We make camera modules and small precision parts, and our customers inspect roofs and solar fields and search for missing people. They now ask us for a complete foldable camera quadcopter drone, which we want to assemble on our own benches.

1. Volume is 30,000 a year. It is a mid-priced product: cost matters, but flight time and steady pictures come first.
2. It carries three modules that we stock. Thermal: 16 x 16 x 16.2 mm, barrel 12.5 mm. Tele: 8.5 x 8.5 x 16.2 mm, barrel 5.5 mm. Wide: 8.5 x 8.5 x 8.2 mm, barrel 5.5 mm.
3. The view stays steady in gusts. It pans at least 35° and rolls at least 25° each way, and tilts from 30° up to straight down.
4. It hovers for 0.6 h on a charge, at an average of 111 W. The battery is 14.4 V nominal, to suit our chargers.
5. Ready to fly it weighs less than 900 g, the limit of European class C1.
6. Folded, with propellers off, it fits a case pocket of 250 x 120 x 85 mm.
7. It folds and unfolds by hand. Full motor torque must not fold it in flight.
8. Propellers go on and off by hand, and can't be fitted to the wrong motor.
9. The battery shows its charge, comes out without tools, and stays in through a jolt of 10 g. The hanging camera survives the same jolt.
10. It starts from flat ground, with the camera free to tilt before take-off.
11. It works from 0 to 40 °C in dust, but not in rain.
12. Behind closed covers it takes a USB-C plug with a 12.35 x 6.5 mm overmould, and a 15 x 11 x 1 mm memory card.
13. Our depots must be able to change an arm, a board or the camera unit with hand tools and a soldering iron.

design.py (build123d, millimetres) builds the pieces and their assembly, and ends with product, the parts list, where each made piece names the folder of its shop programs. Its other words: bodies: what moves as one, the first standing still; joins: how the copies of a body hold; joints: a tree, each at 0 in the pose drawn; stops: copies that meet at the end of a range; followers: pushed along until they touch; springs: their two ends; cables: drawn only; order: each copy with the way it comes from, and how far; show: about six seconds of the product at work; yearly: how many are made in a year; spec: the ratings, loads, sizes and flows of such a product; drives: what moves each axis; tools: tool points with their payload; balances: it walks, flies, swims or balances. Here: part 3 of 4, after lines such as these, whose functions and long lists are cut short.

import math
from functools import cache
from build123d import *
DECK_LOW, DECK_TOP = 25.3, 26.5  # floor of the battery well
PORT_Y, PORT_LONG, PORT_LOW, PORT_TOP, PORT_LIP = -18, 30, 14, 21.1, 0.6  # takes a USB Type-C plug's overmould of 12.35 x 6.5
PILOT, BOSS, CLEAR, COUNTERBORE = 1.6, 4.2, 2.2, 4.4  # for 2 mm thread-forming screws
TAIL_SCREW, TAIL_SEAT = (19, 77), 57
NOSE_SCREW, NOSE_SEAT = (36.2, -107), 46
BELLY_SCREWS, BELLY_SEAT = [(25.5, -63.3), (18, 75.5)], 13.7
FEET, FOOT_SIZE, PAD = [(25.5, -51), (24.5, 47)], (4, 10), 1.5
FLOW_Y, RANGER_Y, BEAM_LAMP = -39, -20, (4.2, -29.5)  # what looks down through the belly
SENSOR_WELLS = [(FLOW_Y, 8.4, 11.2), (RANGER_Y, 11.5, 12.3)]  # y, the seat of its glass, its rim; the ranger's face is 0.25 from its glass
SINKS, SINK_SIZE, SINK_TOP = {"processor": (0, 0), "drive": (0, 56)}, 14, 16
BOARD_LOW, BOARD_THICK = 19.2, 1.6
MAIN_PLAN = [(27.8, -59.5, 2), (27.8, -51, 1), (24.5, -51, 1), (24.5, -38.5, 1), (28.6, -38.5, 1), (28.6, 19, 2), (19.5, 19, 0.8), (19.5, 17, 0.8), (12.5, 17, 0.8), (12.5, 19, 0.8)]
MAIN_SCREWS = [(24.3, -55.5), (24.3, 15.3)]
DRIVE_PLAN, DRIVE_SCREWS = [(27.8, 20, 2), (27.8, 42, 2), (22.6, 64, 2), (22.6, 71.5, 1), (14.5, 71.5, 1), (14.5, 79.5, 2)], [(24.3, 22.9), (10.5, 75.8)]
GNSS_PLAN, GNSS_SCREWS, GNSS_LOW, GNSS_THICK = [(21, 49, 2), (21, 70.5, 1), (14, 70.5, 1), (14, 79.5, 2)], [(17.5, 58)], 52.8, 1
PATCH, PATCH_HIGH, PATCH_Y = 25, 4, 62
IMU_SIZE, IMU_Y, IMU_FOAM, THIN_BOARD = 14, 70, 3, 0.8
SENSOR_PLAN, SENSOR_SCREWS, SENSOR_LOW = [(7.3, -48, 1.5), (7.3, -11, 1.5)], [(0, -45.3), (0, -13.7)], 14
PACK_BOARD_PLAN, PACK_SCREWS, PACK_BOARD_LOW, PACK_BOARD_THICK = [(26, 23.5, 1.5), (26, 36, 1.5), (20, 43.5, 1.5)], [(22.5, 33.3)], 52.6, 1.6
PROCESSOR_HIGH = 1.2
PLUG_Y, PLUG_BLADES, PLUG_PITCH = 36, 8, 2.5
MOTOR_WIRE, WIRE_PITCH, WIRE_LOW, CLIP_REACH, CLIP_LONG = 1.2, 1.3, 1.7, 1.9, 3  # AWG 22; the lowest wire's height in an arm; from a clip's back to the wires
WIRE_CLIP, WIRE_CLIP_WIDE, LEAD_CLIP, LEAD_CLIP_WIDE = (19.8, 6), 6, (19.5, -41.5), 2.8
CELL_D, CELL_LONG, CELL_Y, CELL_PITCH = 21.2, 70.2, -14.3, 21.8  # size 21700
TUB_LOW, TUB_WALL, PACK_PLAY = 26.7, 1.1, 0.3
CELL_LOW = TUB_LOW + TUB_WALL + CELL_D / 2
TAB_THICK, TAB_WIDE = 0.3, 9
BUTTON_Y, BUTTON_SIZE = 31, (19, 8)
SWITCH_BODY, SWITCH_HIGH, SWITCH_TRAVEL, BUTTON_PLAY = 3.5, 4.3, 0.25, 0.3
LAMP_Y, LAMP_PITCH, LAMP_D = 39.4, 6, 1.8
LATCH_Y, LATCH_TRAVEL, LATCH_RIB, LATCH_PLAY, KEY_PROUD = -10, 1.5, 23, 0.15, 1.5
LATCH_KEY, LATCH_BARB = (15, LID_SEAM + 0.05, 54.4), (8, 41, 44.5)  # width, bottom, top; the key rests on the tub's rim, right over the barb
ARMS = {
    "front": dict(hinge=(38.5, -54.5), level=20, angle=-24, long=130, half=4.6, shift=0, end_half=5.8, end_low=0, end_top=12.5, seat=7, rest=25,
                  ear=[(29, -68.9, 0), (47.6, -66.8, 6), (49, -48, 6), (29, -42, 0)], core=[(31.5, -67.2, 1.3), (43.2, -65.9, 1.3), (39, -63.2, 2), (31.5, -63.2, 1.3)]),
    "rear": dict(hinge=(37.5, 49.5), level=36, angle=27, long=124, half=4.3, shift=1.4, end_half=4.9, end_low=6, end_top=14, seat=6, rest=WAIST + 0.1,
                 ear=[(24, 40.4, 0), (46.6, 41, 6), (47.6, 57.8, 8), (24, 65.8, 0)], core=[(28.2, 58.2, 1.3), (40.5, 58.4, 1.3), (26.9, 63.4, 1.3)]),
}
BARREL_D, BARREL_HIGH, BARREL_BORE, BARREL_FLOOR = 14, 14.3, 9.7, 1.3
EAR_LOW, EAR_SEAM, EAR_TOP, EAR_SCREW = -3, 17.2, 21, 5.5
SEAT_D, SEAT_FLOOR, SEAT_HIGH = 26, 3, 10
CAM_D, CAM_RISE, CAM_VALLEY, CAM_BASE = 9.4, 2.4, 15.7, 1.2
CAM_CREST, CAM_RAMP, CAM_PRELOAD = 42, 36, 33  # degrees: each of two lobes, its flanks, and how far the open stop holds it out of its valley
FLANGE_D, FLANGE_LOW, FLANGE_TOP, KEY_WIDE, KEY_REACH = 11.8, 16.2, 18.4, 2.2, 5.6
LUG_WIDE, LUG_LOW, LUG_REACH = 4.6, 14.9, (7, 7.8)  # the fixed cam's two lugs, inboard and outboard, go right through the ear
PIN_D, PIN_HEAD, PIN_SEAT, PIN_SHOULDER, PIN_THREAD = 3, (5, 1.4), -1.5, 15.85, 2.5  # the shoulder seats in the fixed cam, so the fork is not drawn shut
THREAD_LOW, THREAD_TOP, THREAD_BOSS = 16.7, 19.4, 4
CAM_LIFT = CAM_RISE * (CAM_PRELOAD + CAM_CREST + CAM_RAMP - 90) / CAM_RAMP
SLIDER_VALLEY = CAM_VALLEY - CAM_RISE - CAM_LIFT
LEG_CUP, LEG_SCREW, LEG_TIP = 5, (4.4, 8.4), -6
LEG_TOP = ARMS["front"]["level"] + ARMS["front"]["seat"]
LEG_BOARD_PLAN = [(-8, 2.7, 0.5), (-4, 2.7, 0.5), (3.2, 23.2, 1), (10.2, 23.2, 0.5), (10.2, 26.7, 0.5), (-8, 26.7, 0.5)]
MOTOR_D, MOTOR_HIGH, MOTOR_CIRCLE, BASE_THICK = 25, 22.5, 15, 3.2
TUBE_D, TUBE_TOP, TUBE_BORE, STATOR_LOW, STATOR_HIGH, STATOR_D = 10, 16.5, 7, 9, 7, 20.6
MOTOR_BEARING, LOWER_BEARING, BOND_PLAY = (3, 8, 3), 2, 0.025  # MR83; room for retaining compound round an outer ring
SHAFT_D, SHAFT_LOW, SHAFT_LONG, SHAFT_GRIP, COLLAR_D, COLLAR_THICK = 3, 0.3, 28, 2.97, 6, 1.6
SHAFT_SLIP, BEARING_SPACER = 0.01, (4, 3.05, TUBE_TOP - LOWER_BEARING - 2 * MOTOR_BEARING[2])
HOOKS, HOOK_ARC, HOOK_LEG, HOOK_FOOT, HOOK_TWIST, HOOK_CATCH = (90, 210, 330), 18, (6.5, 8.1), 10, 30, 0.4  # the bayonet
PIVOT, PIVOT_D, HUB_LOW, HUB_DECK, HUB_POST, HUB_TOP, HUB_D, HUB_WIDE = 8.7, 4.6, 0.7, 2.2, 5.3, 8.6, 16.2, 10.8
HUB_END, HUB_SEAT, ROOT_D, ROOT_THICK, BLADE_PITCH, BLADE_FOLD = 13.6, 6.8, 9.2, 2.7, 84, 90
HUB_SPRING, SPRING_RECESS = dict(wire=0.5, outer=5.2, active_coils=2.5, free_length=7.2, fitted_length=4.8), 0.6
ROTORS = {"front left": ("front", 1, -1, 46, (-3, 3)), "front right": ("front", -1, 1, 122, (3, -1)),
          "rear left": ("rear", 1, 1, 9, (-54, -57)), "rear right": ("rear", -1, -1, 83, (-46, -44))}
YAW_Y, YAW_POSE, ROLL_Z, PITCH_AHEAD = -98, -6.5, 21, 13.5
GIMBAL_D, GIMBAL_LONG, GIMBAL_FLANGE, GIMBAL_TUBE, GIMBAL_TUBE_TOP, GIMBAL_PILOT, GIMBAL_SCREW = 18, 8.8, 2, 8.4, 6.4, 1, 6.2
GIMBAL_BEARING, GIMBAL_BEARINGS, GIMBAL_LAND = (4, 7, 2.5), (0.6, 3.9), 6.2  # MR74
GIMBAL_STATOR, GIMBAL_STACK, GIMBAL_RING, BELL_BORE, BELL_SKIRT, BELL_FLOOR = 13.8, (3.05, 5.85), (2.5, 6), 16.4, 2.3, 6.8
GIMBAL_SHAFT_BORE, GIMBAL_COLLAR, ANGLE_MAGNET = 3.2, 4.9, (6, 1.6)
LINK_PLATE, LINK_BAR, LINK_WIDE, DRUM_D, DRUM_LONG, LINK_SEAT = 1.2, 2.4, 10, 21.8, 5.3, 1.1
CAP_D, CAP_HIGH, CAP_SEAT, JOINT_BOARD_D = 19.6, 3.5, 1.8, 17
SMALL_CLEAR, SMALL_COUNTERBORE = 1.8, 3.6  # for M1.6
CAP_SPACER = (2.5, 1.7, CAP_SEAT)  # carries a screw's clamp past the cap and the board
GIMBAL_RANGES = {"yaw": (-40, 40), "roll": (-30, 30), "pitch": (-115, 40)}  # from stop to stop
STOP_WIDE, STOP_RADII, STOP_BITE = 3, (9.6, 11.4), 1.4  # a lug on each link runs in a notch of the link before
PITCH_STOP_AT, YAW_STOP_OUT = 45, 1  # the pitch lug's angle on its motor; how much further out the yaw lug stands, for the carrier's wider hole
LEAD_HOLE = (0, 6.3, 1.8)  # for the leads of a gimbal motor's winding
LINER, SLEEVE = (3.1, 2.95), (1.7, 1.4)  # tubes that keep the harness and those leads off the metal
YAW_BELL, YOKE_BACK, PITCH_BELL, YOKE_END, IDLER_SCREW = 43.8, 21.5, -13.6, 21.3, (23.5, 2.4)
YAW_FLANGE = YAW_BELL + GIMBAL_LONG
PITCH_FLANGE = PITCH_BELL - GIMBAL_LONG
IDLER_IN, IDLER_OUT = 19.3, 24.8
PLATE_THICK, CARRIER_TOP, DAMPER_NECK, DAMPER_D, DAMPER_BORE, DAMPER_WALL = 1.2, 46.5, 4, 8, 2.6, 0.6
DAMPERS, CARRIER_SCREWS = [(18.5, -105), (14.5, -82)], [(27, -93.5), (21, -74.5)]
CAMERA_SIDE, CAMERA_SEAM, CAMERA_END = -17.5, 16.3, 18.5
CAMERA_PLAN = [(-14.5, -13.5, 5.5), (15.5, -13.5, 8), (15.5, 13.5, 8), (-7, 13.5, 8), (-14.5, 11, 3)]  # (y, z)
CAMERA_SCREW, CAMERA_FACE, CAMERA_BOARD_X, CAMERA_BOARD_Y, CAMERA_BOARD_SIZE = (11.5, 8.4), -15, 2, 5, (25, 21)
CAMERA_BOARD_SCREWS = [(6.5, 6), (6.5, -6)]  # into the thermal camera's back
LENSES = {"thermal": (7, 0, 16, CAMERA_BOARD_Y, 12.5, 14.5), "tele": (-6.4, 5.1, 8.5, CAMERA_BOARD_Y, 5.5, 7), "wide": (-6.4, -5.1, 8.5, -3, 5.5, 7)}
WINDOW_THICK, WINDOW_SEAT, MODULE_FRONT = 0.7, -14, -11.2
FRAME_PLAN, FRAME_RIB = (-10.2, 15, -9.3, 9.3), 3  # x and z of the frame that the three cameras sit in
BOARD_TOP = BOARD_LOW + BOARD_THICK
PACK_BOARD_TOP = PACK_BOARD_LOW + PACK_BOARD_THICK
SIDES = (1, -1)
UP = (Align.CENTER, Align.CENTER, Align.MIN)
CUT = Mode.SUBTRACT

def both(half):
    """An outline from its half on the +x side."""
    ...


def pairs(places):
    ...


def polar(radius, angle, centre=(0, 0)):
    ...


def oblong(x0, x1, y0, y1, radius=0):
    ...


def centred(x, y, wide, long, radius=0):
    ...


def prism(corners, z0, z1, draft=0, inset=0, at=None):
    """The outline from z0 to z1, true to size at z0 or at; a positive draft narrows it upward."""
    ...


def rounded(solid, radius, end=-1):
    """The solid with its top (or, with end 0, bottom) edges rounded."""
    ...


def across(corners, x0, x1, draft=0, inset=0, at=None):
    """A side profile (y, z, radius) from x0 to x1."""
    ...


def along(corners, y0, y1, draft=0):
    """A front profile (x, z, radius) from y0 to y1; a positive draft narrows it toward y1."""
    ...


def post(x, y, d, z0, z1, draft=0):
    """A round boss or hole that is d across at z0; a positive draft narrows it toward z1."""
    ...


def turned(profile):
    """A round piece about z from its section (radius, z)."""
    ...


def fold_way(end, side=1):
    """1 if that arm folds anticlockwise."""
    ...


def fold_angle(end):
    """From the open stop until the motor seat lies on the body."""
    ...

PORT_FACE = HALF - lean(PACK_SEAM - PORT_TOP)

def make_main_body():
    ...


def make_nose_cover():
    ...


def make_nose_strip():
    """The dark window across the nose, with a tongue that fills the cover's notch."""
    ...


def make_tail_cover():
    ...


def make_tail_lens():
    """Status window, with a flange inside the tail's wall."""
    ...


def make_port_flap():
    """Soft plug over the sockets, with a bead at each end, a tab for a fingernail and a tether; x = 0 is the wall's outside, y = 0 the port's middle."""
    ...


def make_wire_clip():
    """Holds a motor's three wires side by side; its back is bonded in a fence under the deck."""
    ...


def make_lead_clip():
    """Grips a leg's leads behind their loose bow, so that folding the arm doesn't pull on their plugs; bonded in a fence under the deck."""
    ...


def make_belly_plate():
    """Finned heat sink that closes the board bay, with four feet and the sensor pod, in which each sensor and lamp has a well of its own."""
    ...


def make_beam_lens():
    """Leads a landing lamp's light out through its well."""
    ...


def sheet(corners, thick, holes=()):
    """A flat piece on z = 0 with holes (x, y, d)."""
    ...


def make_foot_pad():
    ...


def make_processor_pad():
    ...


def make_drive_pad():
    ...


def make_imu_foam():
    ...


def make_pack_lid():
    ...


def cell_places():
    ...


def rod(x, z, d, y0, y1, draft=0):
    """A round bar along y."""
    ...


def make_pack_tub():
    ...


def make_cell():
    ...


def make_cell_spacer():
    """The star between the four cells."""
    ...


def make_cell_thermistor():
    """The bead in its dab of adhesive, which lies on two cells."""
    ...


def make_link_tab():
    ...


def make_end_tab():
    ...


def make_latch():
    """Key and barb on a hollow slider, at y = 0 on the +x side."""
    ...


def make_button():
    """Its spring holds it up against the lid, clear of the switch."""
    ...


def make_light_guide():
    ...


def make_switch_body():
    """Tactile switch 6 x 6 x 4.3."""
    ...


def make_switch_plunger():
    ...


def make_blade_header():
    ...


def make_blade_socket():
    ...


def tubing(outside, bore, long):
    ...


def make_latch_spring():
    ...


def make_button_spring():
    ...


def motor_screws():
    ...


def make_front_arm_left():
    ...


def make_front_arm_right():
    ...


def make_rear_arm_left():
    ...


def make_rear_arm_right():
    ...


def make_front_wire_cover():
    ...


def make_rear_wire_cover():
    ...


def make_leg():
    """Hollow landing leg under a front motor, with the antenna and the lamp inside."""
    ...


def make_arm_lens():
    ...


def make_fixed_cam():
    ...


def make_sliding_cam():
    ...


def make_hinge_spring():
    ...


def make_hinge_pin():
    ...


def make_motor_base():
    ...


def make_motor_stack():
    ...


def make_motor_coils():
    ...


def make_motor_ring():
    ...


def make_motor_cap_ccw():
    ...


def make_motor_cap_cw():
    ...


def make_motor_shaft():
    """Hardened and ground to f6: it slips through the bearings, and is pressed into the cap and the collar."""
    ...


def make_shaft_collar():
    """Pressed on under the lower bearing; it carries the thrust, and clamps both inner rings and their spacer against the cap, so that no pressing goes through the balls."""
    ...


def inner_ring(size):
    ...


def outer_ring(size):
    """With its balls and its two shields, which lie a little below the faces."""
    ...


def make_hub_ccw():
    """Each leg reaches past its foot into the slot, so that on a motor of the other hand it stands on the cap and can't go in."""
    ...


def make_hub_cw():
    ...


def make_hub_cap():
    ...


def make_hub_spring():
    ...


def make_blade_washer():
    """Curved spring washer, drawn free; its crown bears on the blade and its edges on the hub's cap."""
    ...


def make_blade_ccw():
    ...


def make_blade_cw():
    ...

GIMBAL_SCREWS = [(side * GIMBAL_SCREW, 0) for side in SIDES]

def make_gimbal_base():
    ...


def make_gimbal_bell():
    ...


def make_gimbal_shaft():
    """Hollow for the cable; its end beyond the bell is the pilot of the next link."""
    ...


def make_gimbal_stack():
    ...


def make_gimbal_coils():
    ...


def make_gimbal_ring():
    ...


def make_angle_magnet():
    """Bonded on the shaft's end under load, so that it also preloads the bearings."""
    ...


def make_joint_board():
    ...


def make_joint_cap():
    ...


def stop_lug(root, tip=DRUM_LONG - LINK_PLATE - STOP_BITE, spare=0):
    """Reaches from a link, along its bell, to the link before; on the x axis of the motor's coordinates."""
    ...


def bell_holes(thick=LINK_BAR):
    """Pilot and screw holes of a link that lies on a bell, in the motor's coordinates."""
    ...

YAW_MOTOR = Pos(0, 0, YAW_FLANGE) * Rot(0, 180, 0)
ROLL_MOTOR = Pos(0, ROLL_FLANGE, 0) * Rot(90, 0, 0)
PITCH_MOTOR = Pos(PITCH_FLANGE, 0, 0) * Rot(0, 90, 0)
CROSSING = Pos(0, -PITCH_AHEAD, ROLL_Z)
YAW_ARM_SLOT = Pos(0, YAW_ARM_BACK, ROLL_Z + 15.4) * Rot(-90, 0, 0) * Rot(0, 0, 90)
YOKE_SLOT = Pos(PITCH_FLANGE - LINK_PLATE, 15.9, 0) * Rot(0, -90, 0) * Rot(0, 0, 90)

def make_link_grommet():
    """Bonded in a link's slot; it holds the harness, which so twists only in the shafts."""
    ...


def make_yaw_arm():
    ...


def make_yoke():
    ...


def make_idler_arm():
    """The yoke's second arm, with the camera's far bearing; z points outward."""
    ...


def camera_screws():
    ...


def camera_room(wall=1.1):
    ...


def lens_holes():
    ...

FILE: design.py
def make_camera_housing():
    """A cup that opens toward +x; the pitch motor's bell lies in its floor."""
    floor = PITCH_BELL + LINK_PLATE
    with BuildPart() as housing:
        add(Plane.YZ * rounded(prism(CAMERA_PLAN, CAMERA_SIDE, CAMERA_SEAM, -1, at=CAMERA_SEAM), 1.5, 0))
        add([along(oblong(-11.4, 15.4, -9.7, 9.7, 3), CAMERA_FACE, CAMERA_FACE + 2.2, -3), PITCH_MOTOR * stop_lug(CAMERA_SIDE - PITCH_FLANGE + 0.5).rotate(Axis.Z, PITCH_STOP_AT)])
        corners = [across(oblong(y - 2, y + 9, z - math.copysign(2, z), 2 * z, 2), CAMERA_SIDE, CAMERA_SEAM + 2, 1.7, at=CAMERA_SEAM) for y, z in camera_screws()]
        bulge = [Plane.YZ * post(0, 0, GIMBAL_D + 3, floor, CAMERA_SIDE, -5), across(centred(0, 0, 11, 40), CAMERA_SIDE, floor, 5, at=floor)]
        add(camera_room().cut(*corners, *bulge), mode=CUT)
        add([Plane.YZ * post(0, 0, GIMBAL_D + 0.3, PITCH_BELL, CAMERA_SIDE - 1, -5), *[PITCH_MOTOR * hole for hole in bell_holes(LINK_PLATE)]], mode=CUT)
        add(lens_holes(), mode=CUT)
        add([Plane.YZ * post(y, z, 1.6, CAMERA_SEAM, CAMERA_SEAM - 4.5) for y, z in camera_screws()], mode=CUT)  # M1.6
    return housing.part


def make_camera_cover():
    """Closes the housing and carries the far journal; z points outward."""
    with BuildPart() as cover:
        add(rounded(prism(CAMERA_PLAN, CAMERA_SEAM, CAMERA_END, 2), 2))
        add([prism(centred(0.5, side * 11.7, 12, 1.2), CAMERA_SEAM - 1, CAMERA_SEAM) for side in SIDES])
        add(prism(centred(13.7, 0, 1.2, 10), CAMERA_SEAM - 1, CAMERA_SEAM))
        add([post(0, 0, GIMBAL_COLLAR, CAMERA_END, IDLER_IN), post(0, 0, GIMBAL_BEARING[0] - 0.1, IDLER_IN, IDLER_IN + GIMBAL_BEARING[2])])
        chamfer(cover.faces().sort_by(Axis.Z)[-1].edges(), 0.3)
        add(post(0, 0, 2, CAMERA_SEAM, IDLER_IN + 1.2, 1), mode=CUT)
        for x, y in camera_screws():
            add([post(x, y, SMALL_CLEAR, CAMERA_SEAM, CAMERA_END), post(x, y, SMALL_COUNTERBORE, CAMERA_SEAM + 1, CAMERA_END)], mode=CUT)
    return cover.part


def make_camera_frame():
    """Lines up the three cameras: their shoulders lie on one face, their barrels in its holes, their sides against its ribs. Its front is bonded to the housing, which takes their heat."""
    with BuildPart() as frame:
        add(along(oblong(*FRAME_PLAN, 0.6), MODULE_FRONT, CAMERA_FACE) & camera_room())
        add(along(oblong(*FRAME_PLAN, 0.6), MODULE_FRONT, MODULE_FRONT + FRAME_RIB))
        for x, z, size, _, barrel, _ in LENSES.values():
            add([along(centred(x, z, size + 0.1, size + 0.1, 0.5), MODULE_FRONT, MODULE_FRONT + FRAME_RIB), rod(x, z, barrel + 0.1, CAMERA_FACE, MODULE_FRONT)], mode=CUT)
    return frame.part


def camera_board_screws():
    """x and z, in the camera."""
    return [(CAMERA_BOARD_X + x, -y) for x, y in CAMERA_BOARD_SCREWS]


def camera_module(kind):
    """Sensor, lens holder and lens as one unit; it looks along -y."""
    x, z, size, rear, barrel, _ = LENSES[kind]
    with BuildPart() as module:
        add([along(centred(0, 0, size, size, 0.8), MODULE_FRONT, rear), rod(0, 0, barrel, MODULE_FRONT, WINDOW_SEAT + 0.2)])
        add(rod(0, 0, barrel - 1.6, WINDOW_SEAT, WINDOW_SEAT + 0.8, 40), mode=CUT)
        if kind == "thermal":
            add([rod(u - x, v - z, 1.6, rear, rear - 3.5) for u, v in camera_board_screws()], mode=CUT)  # M1.6
    return module.part


def window(kind):
    with BuildPart() as glass:
        Cylinder(LENSES[kind][5] / 2, WINDOW_THICK, align=UP)
    return glass.part


def make_flow_camera():
    with BuildPart() as module:
        Box(6, 6, 2.6, align=UP)
        Cylinder(2.4, 4.2, align=UP)
    return module.part


CARRIER_PLAN = both([(22.5, -110.9, 3), (29.4, -98.5, 3), (29.4, -90, 3), (24.5, -85.5, 3), (24.5, -71, 2.5), (5, -71, 1.5), (5, -79, 3)])
GIMBAL_PLAN = both([(22.5, -110.2, 3.5), (22.5, -100.5, 3), (12.5, -93, 2), (18.6, -86.5, 3), (18.6, -78, 3.5), (8.5, -78, 3), (5, -86, 3)])
CARRIER_HOLES = [(0, YAW_Y, GIMBAL_D + 3), *[(x, y, DAMPER_NECK) for x, y in pairs(DAMPERS)], *[(x, y, CLEAR) for x, y in pairs(CARRIER_SCREWS)]]
GIMBAL_HOLES = [(0, YAW_Y, GIMBAL_TUBE + 0.1), (0, YAW_Y + LEAD_HOLE[1], LEAD_HOLE[2] + 0.1), *[(x, y, DAMPER_NECK) for x, y in pairs(DAMPERS)], *[(x, YAW_Y, SMALL_CLEAR) for x, _ in GIMBAL_SCREWS]]


def yaw_notch():
    """In the carrier, for the yaw arm's lug, with room for the gimbal to float."""
    angle, far = GIMBAL_RANGES["yaw"][1], STOP_RADII[1] + YAW_STOP_OUT + 1.5
    flank = lambda reach: polar(STOP_WIDE / 2 + 0.04, -angle, polar(reach, 90 - angle, (0, YAW_Y)))
    return both([(*flank(6), 0.6), (*flank(far), 0.6), (0, YAW_Y + far / math.cos(math.radians(angle)), far - 1)])


def make_gimbal_carrier():
    with BuildPart() as carrier:
        add(sheet(CARRIER_PLAN, PLATE_THICK, CARRIER_HOLES))
        add(prism(yaw_notch(), 0, PLATE_THICK), mode=CUT)
    return carrier.part


def make_gimbal_plate():
    return sheet(GIMBAL_PLAN, PLATE_THICK, GIMBAL_HOLES)


def make_damper():
    """A thin hollow barrel between the two plates, with a head beyond each; the gimbal floats on four at about 30 Hz."""
    high, neck, bore, belly = YAW_FLANGE - CARRIER_TOP, DAMPER_NECK / 2, DAMPER_BORE / 2, DAMPER_D / 2
    end = lambda z, way: [(neck + 1, z), (neck, z), (neck, z + way * PLATE_THICK), (neck + 0.8, z + way * PLATE_THICK), (neck + 0.8, z + way * (PLATE_THICK + 0.5)),
                          (neck - 0.2, z + way * (PLATE_THICK + 1.1)), (bore, z + way * (PLATE_THICK + 1.1)), (bore, z - way * DAMPER_WALL), (neck + 0.7, z - way * DAMPER_WALL)]
    with BuildPart() as damper:
        with BuildSketch(Plane.XZ):
            with BuildLine():
                for z, way in ((0, -1), (high, 1)):
                    Polyline(*end(z, way))
                ThreePointArc((neck + 1, high), (belly, high / 2), (neck + 1, 0))
                ThreePointArc((neck + 0.7, high - DAMPER_WALL), (belly - DAMPER_WALL, high / 2), (neck + 0.7, DAMPER_WALL))
            make_face()
        revolve(axis=Axis.Z)
    return damper.part


# ================================================================ boards (bare), and what stands on them
def screwed(places, d=CLEAR):
    return [(x, y, d) for x, y in places]


BOARDS = {  # outline, thickness, holes
    "main": (both(MAIN_PLAN), BOARD_THICK, screwed(pairs(MAIN_SCREWS))),
    "drive": (both(DRIVE_PLAN), BOARD_THICK, screwed(pairs(DRIVE_SCREWS))),
    "satellite": (both(GNSS_PLAN), GNSS_THICK, screwed(pairs(GNSS_SCREWS))),
    "inertial": (centred(0, 0, IMU_SIZE, IMU_SIZE, 1), THIN_BOARD, []),
    "sensor": (both(SENSOR_PLAN), THIN_BOARD, screwed(SENSOR_SCREWS, SMALL_CLEAR)),
    "pack": (both(PACK_BOARD_PLAN), PACK_BOARD_THICK, screwed(pairs(PACK_SCREWS))),
    "leg": (LEG_BOARD_PLAN, THIN_BOARD, []),
    "camera": (centred(0, 0, *CAMERA_BOARD_SIZE, 1.5), THIN_BOARD, screwed(CAMERA_BOARD_SCREWS, SMALL_CLEAR)),
}


def make_main_board():
    return sheet(*BOARDS["main"])


def make_drive_board():
    return sheet(*BOARDS["drive"])


def make_satellite_board():
    return sheet(*BOARDS["satellite"])


def make_inertial_board():
    return sheet(*BOARDS["inertial"])


def make_sensor_board():
    return sheet(*BOARDS["sensor"])


def make_pack_board():
    return sheet(*BOARDS["pack"])


def make_leg_board():
    return sheet(*BOARDS["leg"])


def make_camera_board():
    return sheet(*BOARDS["camera"])


def make_processor():
    return sheet(centred(0, 0, SINK_SIZE, SINK_SIZE), PROCESSOR_HIGH)


def make_patch_antenna():
    with BuildPart() as patch:
        add(prism(centred(0, 0, PATCH, PATCH, 2.5), 0, PATCH_HIGH - 0.05))
        Box(PATCH - 6, PATCH - 6, PATCH_HIGH, align=UP)
    return patch.part


# ================================================================ screws
def screw(d, long, head, high, point=0):
    """Pan head with a cross recess; a thread-forming screw has a point."""
    tip = [(0.1 * d, -long), (d / 2, point - long)] if point else [(0.38 * d, -long), (d / 2, 0.12 * d - long)]
    with BuildPart() as piece:
        add(turned([(0, -long), *tip, (d / 2, 0), (head / 2, 0), (head / 2, high), (0, high)]))
        fillet(piece.faces().sort_by(Axis.Z)[-1].edges(), 0.5 * high)
        with Locations((0, 0, high)):
            Box(0.52 * head, 0.12 * head, 1.2 * high, mode=CUT)
            Box(0.12 * head, 0.52 * head, 1.2 * high, mode=CUT)
    return piece.part

def machine_screw(d, long):
    """ISO 7045."""
    return screw(d, long, 2 * d, {1.6: 1.3, 2: 1.6}[d])


def forming_screw(long):
    return screw(2, long, 3.8, 1.66, 1.6)


# ================================================================ where everything stands
FLIP = Rot(0, 180, 0)
UNITS = list(ROTORS)  # copy 1 to 4 of each piece of an arm
YAW_BASE = Pos(0, YAW_Y)
YAWED = YAW_BASE * Rot(0, 0, YAW_POSE)
CAMERA = YAWED * CROSSING
OUTWARD = Plane.YZ.location  # x, y, z become y, z, x
FORWARD = Rot(90, 0, 0)  # z becomes -y
STATORS = [YAW_BASE * YAW_MOTOR, CAMERA * ROLL_MOTOR, CAMERA * PITCH_MOTOR]
BELLS = [YAWED * YAW_MOTOR, *STATORS[1:]]
JOINT_BOARDS = [place * Pos(0, 0, -LINK_PLATE) * FLIP for place in STATORS]
LATCHES = [Pos(0, LATCH_Y) * Rot(0, 0, angle) for angle in (0, 180)]
LATCH_Z = (LATCH_KEY[1] + LATCH_KEY[2]) / 2


def arm_angle(unit):
    end, side = ROTORS[unit][:2]
    return 90 + side * (ARMS[end]["angle"] - 90)


def arm_place(unit):
    end, side = ROTORS[unit][:2]
    return Pos(side * ARMS[end]["hinge"][0], ARMS[end]["hinge"][1], ARMS[end]["level"]) * Rot(0, 0, arm_angle(unit))


def motor_place(unit):
    arm = ARMS[ROTORS[unit][0]]
    return arm_place(unit) * Pos(arm["long"], 0, arm["seat"] + SEAT_FLOOR)


def hub_place(unit):
    return Pos(motor_place(unit).position) * Pos(0, 0, MOTOR_HIGH) * Rot(0, 0, ROTORS[unit][3])


def bell_place(unit):
    """The bell leads its hub, so that the drive tightens the bayonet."""
    return hub_place(unit) * Pos(0, 0, -MOTOR_HIGH) * Rot(0, 0, ROTORS[unit][2] * HOOK_TWIST)


def pivot_place(unit, blade):
    return hub_place(unit) * Rot(0, 0, 180 * blade) * Pos(PIVOT, 0) * Rot(0, 0, ROTORS[unit][4][blade])


def leg_place(unit):
    return motor_place(unit) * Pos(0, 0, -LEG_TOP - SEAT_FLOOR)


def spinning(spin):
    return [unit for unit in UNITS if ROTORS[unit][2] == spin]


def blades(spin):
    return [(unit, blade) for unit in spinning(spin) for blade in (0, 1)]


def tab_places():
    """Three links put the cells in series; both ends of the string lie at the rear."""
    (x, low), _, (_, high), _ = cell_places()
    front, rear = CELL_Y - CELL_LONG / 2, CELL_Y + CELL_LONG / 2 + TAB_THICK
    links = [Pos(0, front, low) * FORWARD, Pos(0, front, high) * FORWARD, Pos(x, rear, (low + high) / 2) * FORWARD * Rot(0, 0, 90)]
    return links, [Pos(2 - x, rear, z) * FORWARD for z in (low, high)]


if __name__ == "__main__":
    front, lens, forming, long_m16, short_m16 = UNITS[:2], make_arm_lens(), forming_screw(6), machine_screw(1.6, 5), machine_screw(1.6, 3)
    short_forming, mid_m16, m2, beam_lens = forming_screw(5), machine_screw(1.6, 4), machine_screw(2, 4), make_beam_lens()
    pad, flap, cell, spacer, link, end_tab, latch, latch_spring = make_foot_pad(), make_port_flap(), make_cell(), make_cell_spacer(), make_link_tab(), make_end_tab(), make_latch(), make_latch_spring()
    front_cover, rear_cover, leg, leg_board, clip = make_front_wire_cover(), make_rear_wire_cover(), make_leg(), make_leg_board(), make_wire_clip()
    fixed_cam, sliding_cam, hinge_spring, hinge_pin = make_fixed_cam(), make_sliding_cam(), make_hinge_spring(), make_hinge_pin()
    base, stack, coils, ring, shaft, collar = make_motor_base(), make_motor_stack(), make_motor_coils(), make_motor_ring(), make_motor_shaft(), make_shaft_collar()
    cap_cw, cap_ccw, hub_cw, hub_ccw, blade_cw, blade_ccw = make_motor_cap_cw(), make_motor_cap_ccw(), make_hub_cw(), make_hub_ccw(), make_blade_cw(), make_blade_ccw()
    hub_cap, hub_spring, bearing_spacer, cap_spacer = make_hub_cap(), make_hub_spring(), tubing(*BEARING_SPACER), tubing(*CAP_SPACER)
    g_base, g_bell, g_shaft, g_stack, g_coils, g_ring = make_gimbal_base(), make_gimbal_bell(), make_gimbal_shaft(), make_gimbal_stack(), make_gimbal_coils(), make_gimbal_ring()
    magnet, joint_board, joint_cap, damper, glass = make_angle_magnet(), make_joint_board(), make_joint_cap(), make_damper(), window("tele")
    washer, lead_clip, grommet = make_blade_washer(), make_lead_clip(), make_link_grommet()
    liner, sleeve = tubing(*LINER, GIMBAL_PILOT + GIMBAL_LONG + LINK_BAR), tubing(*SLEEVE, LINK_PLATE + GIMBAL_FLANGE)
    inner, outer, g_inner, g_outer = inner_ring(MOTOR_BEARING), outer_ring(MOTOR_BEARING), inner_ring(GIMBAL_BEARING), outer_ring(GIMBAL_BEARING)
    bearings = [motor_place(unit) * Pos(0, 0, z) for unit in UNITS for z in (LOWER_BEARING, TUBE_TOP - MOTOR_BEARING[2])]
    g_bearings = [*[place * Pos(0, 0, z) for place in STATORS for z in GIMBAL_BEARINGS], CAMERA * OUTWARD * Pos(0, 0, IDLER_IN)]
    lens_at = lambda kind: CAMERA * Pos(LENSES[kind][0], 0, LENSES[kind][1])
    assembly = Compound(children=[
        Location() * make_main_body(),  # Main body-1
        Location() * make_nose_cover(),  # Nose cover-1
        Location() * make_nose_strip(),  # Nose strip-1
        Location() * make_tail_cover(),  # Tail cover-1
        Location() * make_tail_lens(),  # Tail lens-1
        Location() * make_belly_plate(),  # Belly plate-1
        *[Pos(0, y, seat) * glass for y, seat, _ in SENSOR_WELLS],  # Sensor window
        *[Pos(*at) * beam_lens for at in pairs([BEAM_LAMP])],  # Beam lens
        *[Pos(0, PORT_Y) * Rot(0, 0, angle) * Pos(PORT_FACE, 0) * flap for angle in (0, 180)],  # Port flap
        *[place * pad for place in [*[Pos(*at) for at in pairs(FEET)], *[leg_place(unit) * Pos(LEG_TIP, 0) * Rot(0, 0, 90) for unit in front]]],  # Foot pad
        *[Pos(x, y - CLIP_LONG / 2, DECK_LOW) * Rot(-90, 0, 0) * clip for x, y in pairs([WIRE_CLIP])],  # Wire clip
        *[Pos(x - CLIP_LONG / 2, y, DECK_LOW) * Rot(0, 90, 0) * Rot(0, 0, -90) * lead_clip for x, y in pairs([LEAD_CLIP])],  # Lead clip
        *[Pos(*at, NOSE_SEAT) * FLIP * forming for at in pairs([NOSE_SCREW])],  # Nose screw
        *[Pos(*at, TAIL_SEAT) * forming for at in pairs([TAIL_SCREW])],  # Tail screw
        *[Pos(*at, BELLY_SEAT) * FLIP * forming for at in pairs(BELLY_SCREWS)],  # Belly screw
        *[arm_place(unit) * Pos(EAR_SCREW, 0, FLANGE_TOP + 1) * m2 for unit in UNITS],  # Ear screw

        Pos(0, 0, BOARD_TOP) * FLIP * make_main_board(),  # Main board-1
        Pos(*SINKS["processor"], BOARD_LOW) * FLIP * make_processor(),  # Processor-1
        Pos(0, 0, BOARD_TOP) * FLIP * make_drive_board(),  # Drive board-1
        Pos(0, PLUG_Y, BOARD_TOP) * make_blade_header(),  # Blade header-1
        *[Pos(*at, BOARD_LOW) * FLIP * forming for at in pairs(MAIN_SCREWS + DRIVE_SCREWS)],  # Board screw
        Pos(*SINKS["processor"], SINK_TOP) * make_processor_pad(),  # Processor pad-1
        Pos(*SINKS["drive"], SINK_TOP) * make_drive_pad(),  # Drive pad-1
        Pos(0, 0, GNSS_LOW) * make_satellite_board(),  # Satellite board-1
        Pos(0, PATCH_Y, GNSS_LOW + GNSS_THICK) * make_patch_antenna(),  # Patch antenna-1
        *[Pos(*at, GNSS_LOW) * FLIP * short_forming for at in pairs(GNSS_SCREWS)],  # Satellite screw
        Pos(0, IMU_Y, DECK_TOP) * make_imu_foam(),  # Inertial foam-1
        Pos(0, IMU_Y, DECK_TOP + IMU_FOAM) * make_inertial_board(),  # Inertial board-1
        Pos(0, 0, SENSOR_LOW + THIN_BOARD) * FLIP * make_sensor_board(),  # Sensor board-1
        Pos(0, FLOW_Y, SENSOR_LOW) * FLIP * make_flow_camera(),  # Flow camera-1
        *[Pos(*at, SENSOR_LOW + THIN_BOARD) * mid_m16 for at in SENSOR_SCREWS],  # Sensor screw

        Location() * make_pack_tub(),  # Pack tub-1
        Location() * make_pack_lid(),  # Pack lid-1
        *[Pos(x, CELL_Y, z) * Rot(-90 if k in (0, 3) else 90, 0, 0) * cell for k, (x, z) in enumerate(cell_places())],  # Cell
        *[Pos(0, CELL_Y + side * 22, CELL_LOW + CELL_PITCH / 2) * FORWARD * spacer for side in SIDES],  # Cell spacer
        Location() * make_cell_thermistor(),  # Cell thermistor-1
        *[place * link for place in tab_places()[0]],  # Link tab
        *[place * end_tab for place in tab_places()[1]],  # End tab
        Pos(0, 0, PACK_BOARD_LOW) * make_pack_board(),  # Pack board-1
        *[Pos(*at, PACK_BOARD_TOP) * forming for at in pairs(PACK_SCREWS)],  # Pack screw
        Pos(0, BUTTON_Y, PACK_BOARD_TOP) * make_switch_body(),  # Switch body-1
        Pos(0, BUTTON_Y, PACK_BOARD_TOP) * make_switch_plunger(),  # Switch plunger-1
        Pos(0, BUTTON_Y, PACK_BOARD_TOP + SWITCH_BODY) * make_button_spring(),  # Button spring-1
        Pos(0, BUTTON_Y) * make_button(),  # Button-1
        Pos(0, LAMP_Y) * make_light_guide(),  # Light guide-1
        Pos(0, PLUG_Y, TUB_LOW + TUB_WALL) * make_blade_socket(),  # Blade socket-1
        *[place * latch for place in LATCHES],  # Latch
        *[place * Pos(LATCH_RIB, 0, LATCH_Z) * OUTWARD * latch_spring for place in LATCHES],  # Latch spring

        arm_place("front left") * make_front_arm_left(),  # Front arm left-1
        arm_place("front right") * make_front_arm_right(),  # Front arm right-1
        arm_place("rear left") * make_rear_arm_left(),  # Rear arm left-1
        arm_place("rear right") * make_rear_arm_right(),  # Rear arm right-1
        *[arm_place(unit) * front_cover for unit in front],  # Front wire cover
        *[arm_place(unit) * Pos(0, ROTORS[unit][1] * ARMS["rear"]["shift"]) * rear_cover for unit in UNITS[2:]],  # Rear wire cover
        *[leg_place(unit) * leg for unit in front],  # Leg
        *[leg_place(unit) * Pos(0, THIN_BOARD / 2) * FORWARD * leg_board for unit in front],  # Leg board
        leg_place("front left") * lens,  # Red lens-1
        leg_place("front right") * lens,  # Green lens-1
        *[leg_place(unit) * Pos(LEG_SCREW[0], side * LEG_SCREW[1], LEG_TOP - 1.5) * FLIP * forming for unit in front for side in SIDES],  # Leg screw
        *[arm_place(unit) * fixed_cam for unit in UNITS],  # Fixed cam
        *[arm_place(unit) * Rot(0, 0, fold_way(*ROTORS[unit][:2]) * CAM_PRELOAD) * sliding_cam for unit in UNITS],  # Sliding cam
        *[arm_place(unit) * Pos(0, 0, BARREL_FLOOR) * hinge_spring for unit in UNITS],  # Hinge spring
        *[arm_place(unit) * hinge_pin for unit in UNITS],  # Hinge pin

        *[motor_place(unit) * base for unit in UNITS],  # Motor base
        *[motor_place(unit) * Pos(*at, 1.7 - SEAT_FLOOR) * FLIP * m2 for unit in UNITS for at in motor_screws()],  # Motor screw
        *[motor_place(unit) * stack for unit in UNITS],  # Motor stator
        *[motor_place(unit) * coils for unit in UNITS],  # Motor coils
        *[place * outer for place in bearings],  # Motor bearing outer
        *[place * inner for place in bearings],  # Motor bearing inner
        *[motor_place(unit) * Pos(0, 0, LOWER_BEARING + MOTOR_BEARING[2]) * bearing_spacer for unit in UNITS],  # Bearing spacer
        *[bell_place(unit) * cap_cw for unit in spinning(-1)],  # Motor cap CW
        *[bell_place(unit) * cap_ccw for unit in spinning(1)],  # Motor cap CCW
        *[bell_place(unit) * ring for unit in UNITS],  # Motor magnet ring
        *[bell_place(unit) * Pos(0, 0, SHAFT_LOW) * shaft for unit in UNITS],  # Motor shaft
        *[bell_place(unit) * Pos(0, 0, LOWER_BEARING - COLLAR_THICK) * collar for unit in UNITS],  # Shaft collar
        *[hub_place(unit) * Pos(0, 0, -SPRING_RECESS) * hub_spring for unit in UNITS],  # Hub spring
        *[hub_place(unit) * hub_cw for unit in spinning(-1)],  # Hub CW
        *[hub_place(unit) * hub_ccw for unit in spinning(1)],  # Hub CCW
        *[hub_place(unit) * hub_cap for unit in UNITS],  # Hub cap
        *[hub_place(unit) * Pos(side * PIVOT, 0, HUB_SEAT) * forming for unit in UNITS for side in SIDES],  # Blade screw
        *[hub_place(unit) * Pos(side * PIVOT, 0, HUB_DECK + ROOT_THICK) * washer for unit in UNITS for side in SIDES],  # Blade washer
        *[pivot_place(*which) * blade_cw for which in blades(-1)],  # Blade CW
        *[pivot_place(*which) * blade_ccw for which in blades(1)],  # Blade CCW

        Pos(0, 0, CARRIER_TOP - PLATE_THICK) * make_gimbal_carrier(),  # Gimbal carrier-1
        *[Pos(*at, CARRIER_TOP - PLATE_THICK) * FLIP * forming for at in pairs(CARRIER_SCREWS)],  # Carrier screw
        *[Pos(*at, CARRIER_TOP) * damper for at in pairs(DAMPERS)],  # Damper
        Pos(0, 0, YAW_FLANGE) * make_gimbal_plate(),  # Gimbal plate-1
        *[place * g_base for place in STATORS],  # Gimbal motor base
        *[place * g_stack for place in STATORS],  # Gimbal stator
        *[place * g_coils for place in STATORS],  # Gimbal coils
        *[place * g_outer for place in g_bearings],  # Gimbal bearing outer
        *[place * g_inner for place in g_bearings],  # Gimbal bearing inner
        *[place * g_bell for place in BELLS],  # Gimbal motor bell
        *[place * g_ring for place in BELLS],  # Gimbal magnet ring
        *[place * g_shaft for place in BELLS],  # Gimbal shaft
        *[place * Pos(0, 0, -GIMBAL_PILOT) * liner for place in BELLS],  # Shaft liner
        *[place * Pos(*LEAD_HOLE[:2], -LINK_PLATE) * sleeve for place in STATORS],  # Lead sleeve
        *[place * Pos(0, 0, GIMBAL_BEARINGS[0] - ANGLE_MAGNET[1]) * magnet for place in BELLS],  # Angle magnet
        *[place * Pos(*at, GIMBAL_LONG + seat) * short_m16 for place, seat in zip(BELLS, (LINK_SEAT, LINK_SEAT, LINK_PLATE)) for at in GIMBAL_SCREWS],  # Bell screw
        *[place * joint_board for place in JOINT_BOARDS],  # Joint board
        *[place * Pos(*at) * cap_spacer for place in JOINT_BOARDS for at in GIMBAL_SCREWS],  # Cap spacer
        *[place * joint_cap for place in JOINT_BOARDS],  # Joint cap
        *[place * Pos(*at, CAP_SEAT) * long_m16 for place in JOINT_BOARDS for at in GIMBAL_SCREWS],  # Cap screw
        YAWED * make_yaw_arm(),  # Yaw arm-1
        CAMERA * make_yoke(),  # Yoke-1
        *[place * grommet for place in (YAWED * YAW_ARM_SLOT, CAMERA * YOKE_SLOT)],  # Link grommet
        CAMERA * OUTWARD * make_idler_arm(),  # Idler arm-1
        *[CAMERA * OUTWARD * Pos(IDLER_SCREW[0], side * IDLER_SCREW[1], YOKE_END + 1.2) * mid_m16 for side in SIDES],  # Idler screw
        CAMERA * make_camera_housing(),  # Camera housing-1
        CAMERA * OUTWARD * make_camera_cover(),  # Camera cover-1
        *[CAMERA * OUTWARD * Pos(*at, CAMERA_SEAM + 1) * mid_m16 for at in camera_screws()],  # Camera screw
        CAMERA * make_camera_frame(),  # Camera frame-1
        lens_at("thermal") * camera_module("thermal"),  # Thermal camera-1
        lens_at("tele") * camera_module("tele"),  # Tele camera-1
        lens_at("wide") * camera_module("wide"),  # Wide camera-1
        lens_at("thermal") * Pos(0, WINDOW_SEAT) * FORWARD * window("thermal"),  # Thermal window-1
        *[lens_at(kind) * Pos(0, WINDOW_SEAT) * FORWARD * glass for kind in ("tele", "wide")],  # Lens window
        CAMERA * Pos(CAMERA_BOARD_X, CAMERA_BOARD_Y) * Rot(-90, 0, 0) * make_camera_board(),  # Camera board-1
        *[CAMERA * Pos(x, CAMERA_BOARD_Y + THIN_BOARD, z) * Rot(-90, 0, 0) * short_m16 for x, z in camera_board_screws()],  # Module screw
    ])


# ================================================================ the product
def point(place, x=0, y=0, z=0):
    return [round(v, 3) for v in (place * Pos(x, y, z)).position]


def way(place, x=0, y=0, z=1):
    return [round(v, 5) for v in ((place * Pos(x, y, z)).position - place.position).normalized()]


def copies(piece, *numbers):
    return [f"{piece}-{n}" for n in numbers]


def each(number, *pieces):
    return [f"{piece}-{number}" for piece in pieces]


def twice(number, piece):
    """Of a piece that each unit has two of, those of that unit."""
    return copies(piece, 2 * number - 1, 2 * number)


def made(name, material, finish, **more):
    return {name: {"folder": name.lower().replace(" ", "_"), "material": material, "finish": finish, **more}}


def bought(name, what, finish, material, grams, **more):
    return {name: {"bought": what, "finish": finish, "material": material, "grams": grams, **more}}


def tapped(d, *holes, male=False):
    return [{"male": male, "d": d, "pitch": {1.6: 0.35, 2: 0.4, 2.5: 0.45}[d], "from": list(a), "to": list(b)} for a, b in holes]


WHITE, BLADE_GREY, SLATE, SLATE_PAINT = "#dfe3e8 plastic", "#c4c8c8 plastic", "#66737f plastic", "#66737f paint"
RED, BLACK, COPPER, FLEX = "red plastic", "black plastic", "copper", "#c98a2b plastic"
PIECES = {
    **made("Main body", "PC-ABS", WHITE), **made("Nose cover", "PC-ABS", WHITE), **made("Tail cover", "PC-ABS", WHITE), **made("Wire clip", "PC-ABS", "black plastic"),
    **made("Nose strip", "PC", "black plastic"), **made("Tail lens", "PC", "#aab0b6 plastic"), **made("Beam lens", "PC", "clear"),
    **made("Belly plate", "aluminium A380", "#b9bdc2 paint"), **made("Port flap", "TPU", WHITE), **made("Lead clip", "TPU", "black plastic"), **made("Foot pad", "rubber EPDM", "grey rubber"),
    **made("Processor pad", "silicone", "#7fb2e0 plastic"), **made("Drive pad", "silicone", "#7fb2e0 plastic"), **made("Inertial foam", "foam", "black foam"),
    **{k: v for name in ("Main", "Drive", "Satellite", "Inertial", "Sensor", "Pack", "Leg", "Joint", "Camera") for k, v in made(f"{name} board", "FR4", "green").items()},
    **made("Pack tub", "PC-ABS V0", WHITE), **made("Pack lid", "PC-ABS V0", WHITE), **made("Cell spacer", "PC-ABS V0", "black plastic"),
    **made("Link tab", "copper", "copper"), **made("End tab", "copper", "copper"), **made("Button", "PC", "#bfc4cc plastic"), **made("Button spring", "stainless steel 304", "stainless steel"),
    **made("Light guide", "PC", "#5d7890 plastic"), **made("Latch", "acetal (POM)", WHITE), **made("Latch spring", "stainless steel 304", "stainless steel"),
    **{k: v for name in ("Front arm left", "Front arm right", "Rear arm left", "Rear arm right", "Front wire cover", "Rear wire cover", "Leg") for k, v in made(name, "PA6-GF30", WHITE).items()},
    "Red lens": {"folder": "arm_lens", "material": "PC", "finish": "#f0705a plastic"}, "Green lens": {"folder": "arm_lens", "material": "PC", "finish": "#c9e08a plastic"},
    **made("Fixed cam", "case-hardening steel 16MnCr5", "blackened steel"), **made("Sliding cam", "case-hardening steel 16MnCr5", "blackened steel"),
    **made("Hinge spring", "spring steel", "steel"), **made("Hinge pin", "stainless steel 304", "stainless steel"),
    **made("Motor base", "aluminium A380", "aluminium"), **made("Shaft collar", "brass C360", "brass"),
    **made("Motor cap CW", "aluminium A380", "aluminium"), **made("Motor cap CCW", "aluminium A380", "aluminium"),
    **made("Hub CW", "PA6-GF30", BLADE_GREY), **made("Hub CCW", "PA6-GF30", BLADE_GREY), **made("Hub cap", "PA6-GF30", BLADE_GREY), **made("Hub spring", "stainless steel 304", "stainless steel"),
    **made("Blade CW", "PA6-GF30", BLADE_GREY), **made("Blade CCW", "PA6-GF30", BLADE_GREY),
    **made("Gimbal carrier", "aluminium 5052-H32", "aluminium"), **made("Gimbal plate", "aluminium 5052-H32", "aluminium"), **made("Damper", "silicone", "grey rubber"),
    **made("Gimbal motor base", "aluminium 6061-T6", "aluminium"), **made("Gimbal motor bell", "aluminium 6061-T6", "aluminium"), **made("Gimbal shaft", "stainless steel 303", "stainless steel"),
    **made("Joint cap", "PC-ABS", SLATE), **made("Yaw arm", "aluminium A380", SLATE_PAINT), **made("Yoke", "aluminium A380", SLATE_PAINT), **made("Idler arm", "PA6-GF30", SLATE),
    **made("Camera housing", "aluminium A380", SLATE_PAINT), **made("Camera frame", "aluminium A380", "aluminium"), **made("Camera cover", "PA6-GF30", SLATE), **made("Link grommet", "TPU", SLATE),
    **{name: {"bought": "TAPPING 2x6"} for name in ("Nose screw", "Tail screw", "Belly screw", "Board screw", "Leg screw", "Blade screw", "Carrier screw", "Pack screw")},
    "Satellite screw": {"bought": "TAPPING 2x5"},
    # all machine screws, and the hinge pins, carry a patch of thread locker
    **{name: {"bought": "ISO7045 M1.6x4"} for name in ("Sensor screw", "Idler screw", "Camera screw")},
    **{name: {"bought": "ISO7045 M2x4"} for name in ("Ear screw", "Motor screw")}, **{name: {"bought": "ISO7045 M1.6x3"} for name in ("Bell screw", "Module screw")},
    "Cap screw": {"bought": "ISO7045 M1.6x5"},
    **bought("Motor shaft", f"hardened and ground shaft {SHAFT_D} f6 x {SHAFT_LONG}", "stainless steel", "stainless steel 420", 1.5),
    **bought("Bearing spacer", "precision spacer sleeve 4 x 3.05 x 8.5", "steel", "steel", 0.35), **bought("Cap spacer", "spacer sleeve 2.5 x 1.7 x 1.8", "stainless steel", "stainless steel 304", 0.04),
    **bought("Motor stator", "frameless outrunner motor 2107, 850 KV, 12 slots 14 poles, 16.8 V 9 A", "steel", "laminated silicon steel", 7.4),
    **bought("Motor coils", "frameless outrunner motor 2107, 850 KV, 12 slots 14 poles, 16.8 V 9 A", "copper", "copper", 5.2),
    **bought("Motor magnet ring", "frameless outrunner motor 2107, 850 KV, 12 slots 14 poles, 16.8 V 9 A", "#7f8f9c paint", "steel ring with neodymium magnets", 9.4),
    **bought("Motor bearing outer", "ball bearing MR83ZZ 3 x 8 x 3", "steel", "bearing steel", 0.5), **bought("Motor bearing inner", "ball bearing MR83ZZ 3 x 8 x 3", "steel", "bearing steel", 0.17),
    **bought("Gimbal stator", "frameless gimbal motor 1403, 12 slots 14 poles, N48SH magnets, 12 V 0.8 A", "steel", "laminated silicon steel", 1.2),
    **bought("Gimbal coils", "frameless gimbal motor 1403, 12 slots 14 poles, N48SH magnets, 12 V 0.8 A", "copper", "copper", 0.7),
    **bought("Gimbal magnet ring", "frameless gimbal motor 1403, 12 slots 14 poles, N48SH magnets, 12 V 0.8 A", "nickel", "steel ring with neodymium magnets", 1.2),
    **bought("Gimbal bearing outer", "ball bearing MR74ZZ 4 x 7 x 2.5", "steel", "bearing steel", 0.25), **bought("Gimbal bearing inner", "ball bearing MR74ZZ 4 x 7 x 2.5", "steel", "bearing steel", 0.1),
    **bought("Angle magnet", "ring magnet 6 x 4 x 1.6, magnetised across, for a magnetic encoder", "nickel", "neodymium", 0.2),
    **bought("Blade washer", "curved spring washer 4.8 x 8.6 x 0.12, free height 0.8", "stainless steel", "stainless spring steel 301", 0.04, flexible=True),
    **bought("Shaft liner", "polyimide tube 3.1 x 2.95, cut to length", FLEX, "polyimide", 0.012), **bought("Lead sleeve", "polyimide tube 1.7 x 1.4, cut to length", FLEX, "polyimide", 0.003),
    **bought("Cell", "lithium-ion cell 21700, 3.6 V, 5 Ah, 35 A", "#4a7fb5 plastic", "steel can", 69),
    **bought("Cell thermistor", "NTC thermistor 10k, B 3435, epoxy bead on two insulated leads", "black plastic", "epoxy", 0.05),
    **bought("Switch body", "tactile switch 6 x 6 x 4.3, surface mount, 2.6 N", "black plastic", "pa6", 0.25), **bought("Switch plunger", "tactile switch 6 x 6 x 4.3, surface mount, 2.6 N", "grey plastic", "pom", 0.025),
    **bought("Blade header", "battery blade connector, plug, 8 ways at 2.5, 12 A a blade", "black plastic", "pa6 and plated copper", 2.6),
    **bought("Blade socket", "battery blade connector, socket, 8 ways at 2.5, 12 A a blade", "black plastic", "pa6 and plated copper", 2.4),
    **bought("Processor", "video processor chip with stacked memory and its own regulators, BGA 14 x 14, 2.5 W", "black plastic", "epoxy", 0.6),
    **bought("Patch antenna", "ceramic satellite patch antenna 25 x 25 x 4", "#d9b99b plastic", "ceramic", 9),
    **bought("Flow camera", "optical flow sensor module with lens, 6 x 6, 3.3 V", "black plastic", "epoxy and glass", 0.3),
    **bought("Thermal camera", "uncooled thermal camera module 640 x 480, 19 mm lens, 3.3 V 0.6 W", "black plastic", "aluminium and germanium", 13),
    **bought("Tele camera", "camera module 13 MP, 14.46 mm lens, 3.3 V 0.3 W", "black plastic", "plastic and glass", 3),
    **bought("Wide camera", "camera module 48 MP, 4.71 mm lens, 3.3 V 0.4 W", "black plastic", "plastic and glass", 1.8),
    **bought("Thermal window", "germanium window 14.5 x 0.7, coated", "black plastic", "germanium", 0.6),
    **{k: v for name in ("Lens window", "Sensor window") for k, v in bought(name, "glass window 7 x 0.7, coated", "clear", "glass", 0.07).items()},
}
PIECES["Fixed cam"]["threads"] = tapped(PIN_THREAD, ((0, 0, THREAD_LOW), (0, 0, THREAD_TOP))) + tapped(2, ((EAR_SCREW, 0, FLANGE_TOP), (EAR_SCREW, 0, LUG_LOW)))
PIECES["Thermal camera"]["threads"] = tapped(1.6, *[[(x - LENSES["thermal"][0], CAMERA_BOARD_Y - deep, z) for deep in (0, 3.5)] for x, z in camera_board_screws()])
PIECES["Hinge pin"]["threads"] = tapped(PIN_THREAD, ((0, 0, THREAD_TOP), (0, 0, THREAD_LOW)), male=True)

BODIES, JOINS, JOINTS, STOPS, FOLLOWERS, SPRINGS, DRIVES, ORDER, CABLES = {"frame": ["Main body-1"]}, [], [], [], [], [], [], [], []
ABOVE, BELOW = [0, 0, 1], [0, 0, -1]


def put(names, direction=None, travel=30, **more):
    names = [names] if isinstance(names, str) else list(names)
    return {"put": names, **({"from": direction, "travel": travel} if direction else {}), **more}


def group(name, *steps):
    ORDER.append({"group": name, "steps": list(steps)})
    return f"@{name}"


def join(how, piece, *others):
    JOINS.extend([piece, other, how] for other in others)


def handed(piece, unit):
    spin = ROTORS[unit][2]
    return f"{piece} {'CCW' if spin > 0 else 'CW'}-{spinning(spin).index(unit) + 1}"


def blade_copy(unit, blade):
    spin = ROTORS[unit][2]
    return f"Blade {'CCW' if spin > 0 else 'CW'}-{blades(spin).index((unit, blade)) + 1}"


def stowed(unit):
    """Hub along the arm and both blades trailing, as a propeller is set before its arm is folded."""
    end, side, spin, hub, swings = ROTORS[unit]
    trail = fold_way(end, side) * BLADE_FOLD
    return {f"{unit} rotor": spin * ((arm_angle(unit) - hub + 180) % 360 - 180), f"{unit} blade 1": -trail - swings[0], f"{unit} blade 2": trail - swings[1]}


def folded(unit):
    return fold_way(*ROTORS[unit][:2]) * round(fold_angle(ROTORS[unit][0]), 2)


def before_folding(unit):
    """Both propellers of that side are stowed, and the rear arm goes in before the front one."""
    front, rear = (f"{end} {unit.split()[1]}" for end in ARMS)
    return {**stowed(front), **stowed(rear), **({f"{rear} fold": folded(rear)} if unit == front else {})}


# ---------------------------------------------------------------- arms, motors and propellers
ARM_GROUPS, PROPELLERS = [], []

for n, unit in enumerate(UNITS, 1):
    end, side, spin, _, swings = ROTORS[unit]
    arm, cover, at = f"{end.title()} arm {unit.split()[1]}-1", f"{end.title()} wire cover-{2 - n % 2}", arm_place(unit)
    screws, outers, inners = copies("Motor screw", 3 * n - 2, 3 * n - 1, 3 * n), twice(n, "Motor bearing outer"), twice(n, "Motor bearing inner")
    lens, cap, hub = "Red lens-1" if side > 0 else "Green lens-1", handed("Motor cap", unit), handed("Hub", unit)
    leg = [*each(n, "Leg", "Leg board"), lens, f"Foot pad-{4 + n}", *twice(n, "Leg screw")] if end == "front" else []
    BODIES[f"{unit} arm"] = [arm, cover, *each(n, "Hinge spring", "Motor base", "Motor stator", "Motor coils"), *screws, *outers, *leg]
    BODIES[f"{unit} cam"] = each(n, "Sliding cam")
    BODIES[f"{unit} rotor"] = [cap, hub, *each(n, "Motor magnet ring", "Motor shaft", "Bearing spacer", "Shaft collar", "Hub spring", "Hub cap"), *inners, *twice(n, "Blade screw"), *twice(n, "Blade washer")]
    JOINTS += [
        {"name": f"{unit} fold", "type": "hinge", "on": "frame", "moves": f"{unit} arm", "at": point(at, z=7), "axis": ABOVE, "range": sorted([0, folded(unit)]),
         "holds_by": each(n, "Sliding cam", "Fixed cam"), "after": before_folding(unit)},
        {"name": f"{unit} cam", "type": "slide", "on": f"{unit} arm", "moves": f"{unit} cam", "at": point(at, z=SLIDER_VALLEY), "axis": ABOVE, "range": [round(CAM_LIFT - CAM_RISE - 0.2, 2), 0.3]},
        {"name": f"{unit} rotor", "type": "hinge", "on": f"{unit} arm", "moves": f"{unit} rotor", "at": point(motor_place(unit), z=STATOR_LOW), "axis": [0, 0, spin]}]
    STOPS += [{"joint": f"{unit} fold", "at": 0, "between": [arm, "Main body-1"]},
              {"joint": f"{unit} fold", "at": folded(unit), "between": [arm, "Main body-1" if end == "front" else "Nose cover-1"]}]
    FOLLOWERS.append({"joint": f"{unit} cam", "between": each(n, "Sliding cam", "Fixed cam"), "toward": 1})
    SPRINGS.append({"copy": f"Hinge spring-{n}", "from": [f"{unit} arm", point(at, z=BARREL_FLOOR)], "to": [f"{unit} cam", point(at, z=SLIDER_VALLEY - CAM_BASE)]})
    DRIVES.append({"joint": f"{unit} rotor", "by": each(n, "Motor stator", "Motor magnet ring"), "rated": 0.05, "peak": 0.1, "speed": 9000 * 6, "brake": False})
    for k in (0, 1):
        name, limits = f"{unit} blade {k + 1}", [-BLADE_FOLD - swings[k], BLADE_FOLD - swings[k]]
        BODIES[name] = [blade_copy(unit, k)]
        JOINTS.append({"name": name, "type": "hinge", "on": f"{unit} rotor", "moves": name, "at": point(pivot_place(unit, k), z=HUB_DECK + ROOT_THICK / 2), "axis": ABOVE, "range": limits,
                       "holds_by": [f"Blade washer-{2 * n - 1 + k}", blade_copy(unit, k)]})  # lightly: the turning rotor flings the blade straight
        STOPS += [{"joint": name, "at": limit, "between": [blade_copy(unit, k), hub]} for limit in limits]
    join("glue", arm, cover)
    join("glue", f"Motor base-{n}", f"Motor stator-{n}", *outers)
    join("glue", cap, *each(n, "Motor magnet ring", "Hub spring"))
    join("press", f"Motor shaft-{n}", cap, f"Shaft collar-{n}")
    join("snap", hub, cap)  # a bayonet: pushed down and twisted, its hooks are lifted into their pockets by the spring
    bell = group(f"bell {n}", put(cap), put(f"Motor shaft-{n}", ABOVE), put(f"Motor magnet ring-{n}", BELOW))
    motor = group(f"motor {n}", put(f"Motor base-{n}"), put([outers[0], inners[0]], BELOW), put(f"Bearing spacer-{n}", ABOVE), put([outers[1], inners[1]], ABOVE),
                  put(each(n, "Motor stator", "Motor coils"), ABOVE), put(bell, ABOVE), put(f"Shaft collar-{n}", BELOW), put(f"Hub spring-{n}", ABOVE))
    steps = [put(arm), put(motor, ABOVE), put(screws, BELOW), put(cover, BELOW)]
    if leg:
        join("glue", leg[0], *leg[1:4])
        steps += [put(group(f"leg {n}", put(leg[0]), put(leg[1], ABOVE), put(lens, ABOVE), put(leg[3], BELOW)), BELOW), put(leg[4:], BELOW)]
    ARM_GROUPS.append(put(group(f"arm {n}", *steps), [side, 0, 0]))
    propeller = group(f"propeller {n}", put(hub), put([blade_copy(unit, k) for k in (0, 1)], ABOVE), put(twice(n, "Blade washer"), ABOVE),
                      put(f"Hub cap-{n}", ABOVE), put(twice(n, "Blade screw"), ABOVE))
    PROPELLERS.append(put(propeller, ABOVE, turn={"at": point(hub_place(unit)), "axis": ABOVE, "angle": spin * HOOK_TWIST}))

# ---------------------------------------------------------------- gimbal
LINKS, STOP_PIECES, MOTORS = ["frame", "yaw arm", "yoke", "camera"], ["Gimbal carrier-1", "Yaw arm-1", "Yoke-1", "Camera housing-1"], []
BODIES["yaw arm"] = ["Yaw arm-1", "Link grommet-1"]
BODIES["yoke"] = ["Yoke-1", "Link grommet-2", "Idler arm-1", *copies("Idler screw", 1, 2), "Gimbal bearing outer-7"]
BODIES["camera"] = [*each(1, "Camera housing", "Camera cover", "Camera frame", "Thermal camera", "Tele camera", "Wide camera", "Thermal window", "Camera board"),
                    *copies("Lens window", 1, 2), *copies("Camera screw", 1, 2), *copies("Module screw", 1, 2), "Gimbal bearing inner-7"]
for n, (name, axis, pose) in enumerate(zip(GIMBAL_RANGES, (ABOVE, way(CAMERA, 0, -1, 0), way(CAMERA, -1, 0, 0)), (YAW_POSE, 0, 0)), 1):
    outers, inners, limits = twice(n, "Gimbal bearing outer"), twice(n, "Gimbal bearing inner"), [limit - pose for limit in GIMBAL_RANGES[name]]
    BODIES[LINKS[n - 1]] += [*each(n, "Gimbal motor base", "Gimbal stator", "Gimbal coils", "Lead sleeve", "Joint board", "Joint cap"), *outers, *twice(n, "Cap spacer"), *twice(n, "Cap screw")]
    BODIES[LINKS[n]] += [*each(n, "Gimbal motor bell", "Gimbal magnet ring", "Gimbal shaft", "Shaft liner", "Angle magnet"), *inners, *twice(n, "Bell screw")]
    JOINTS.append({"name": name, "type": "hinge", "on": LINKS[n - 1], "moves": LINKS[n], "at": point(STATORS[n - 1], z=GIMBAL_STACK[0]), "axis": axis, "range": limits})
    STOPS += [{"joint": name, "at": limit, "between": [STOP_PIECES[n], STOP_PIECES[n - 1]]} for limit in limits]
    DRIVES.append({"joint": name, "by": each(n, "Gimbal stator", "Gimbal magnet ring"), "rated": 0.006, "peak": 0.015, "speed": 100, "brake": False})
    join("glue", f"Gimbal motor base-{n}", *each(n, "Gimbal stator", "Lead sleeve"), *outers)
    join("glue", f"Gimbal motor bell-{n}", f"Gimbal magnet ring-{n}")
    join("glue", f"Joint board-{n}", *twice(n, "Cap spacer"))
    join("press", f"Gimbal shaft-{n}", f"Gimbal motor bell-{n}")
    join("glue", f"Gimbal shaft-{n}", *each(n, "Angle magnet", "Shaft liner"), *inners)
    out, back = way(STATORS[n - 1]), way(STATORS[n - 1], z=-1)
    bell = group(f"{name} bell", put(f"Gimbal motor bell-{n}"), put(f"Gimbal shaft-{n}", back), put(f"Shaft liner-{n}", back), put(f"Gimbal magnet ring-{n}", back))
    MOTORS.append(group(f"{name} motor", put(f"Gimbal motor base-{n}"), put([outers[0], inners[0]], back), put([outers[1], inners[1]], out), put(f"Lead sleeve-{n}", back),
                        put(each(n, "Gimbal stator", "Gimbal coils"), out), put(bell, out), put(f"Angle magnet-{n}", back)))


def on_bell(n, link):
    """A link takes the motor that drives it."""
    return [put(link), put(MOTORS[n - 1], way(STATORS[n - 1], z=-1)), put(twice(n, "Bell screw"), way(STATORS[n - 1]), 8)]
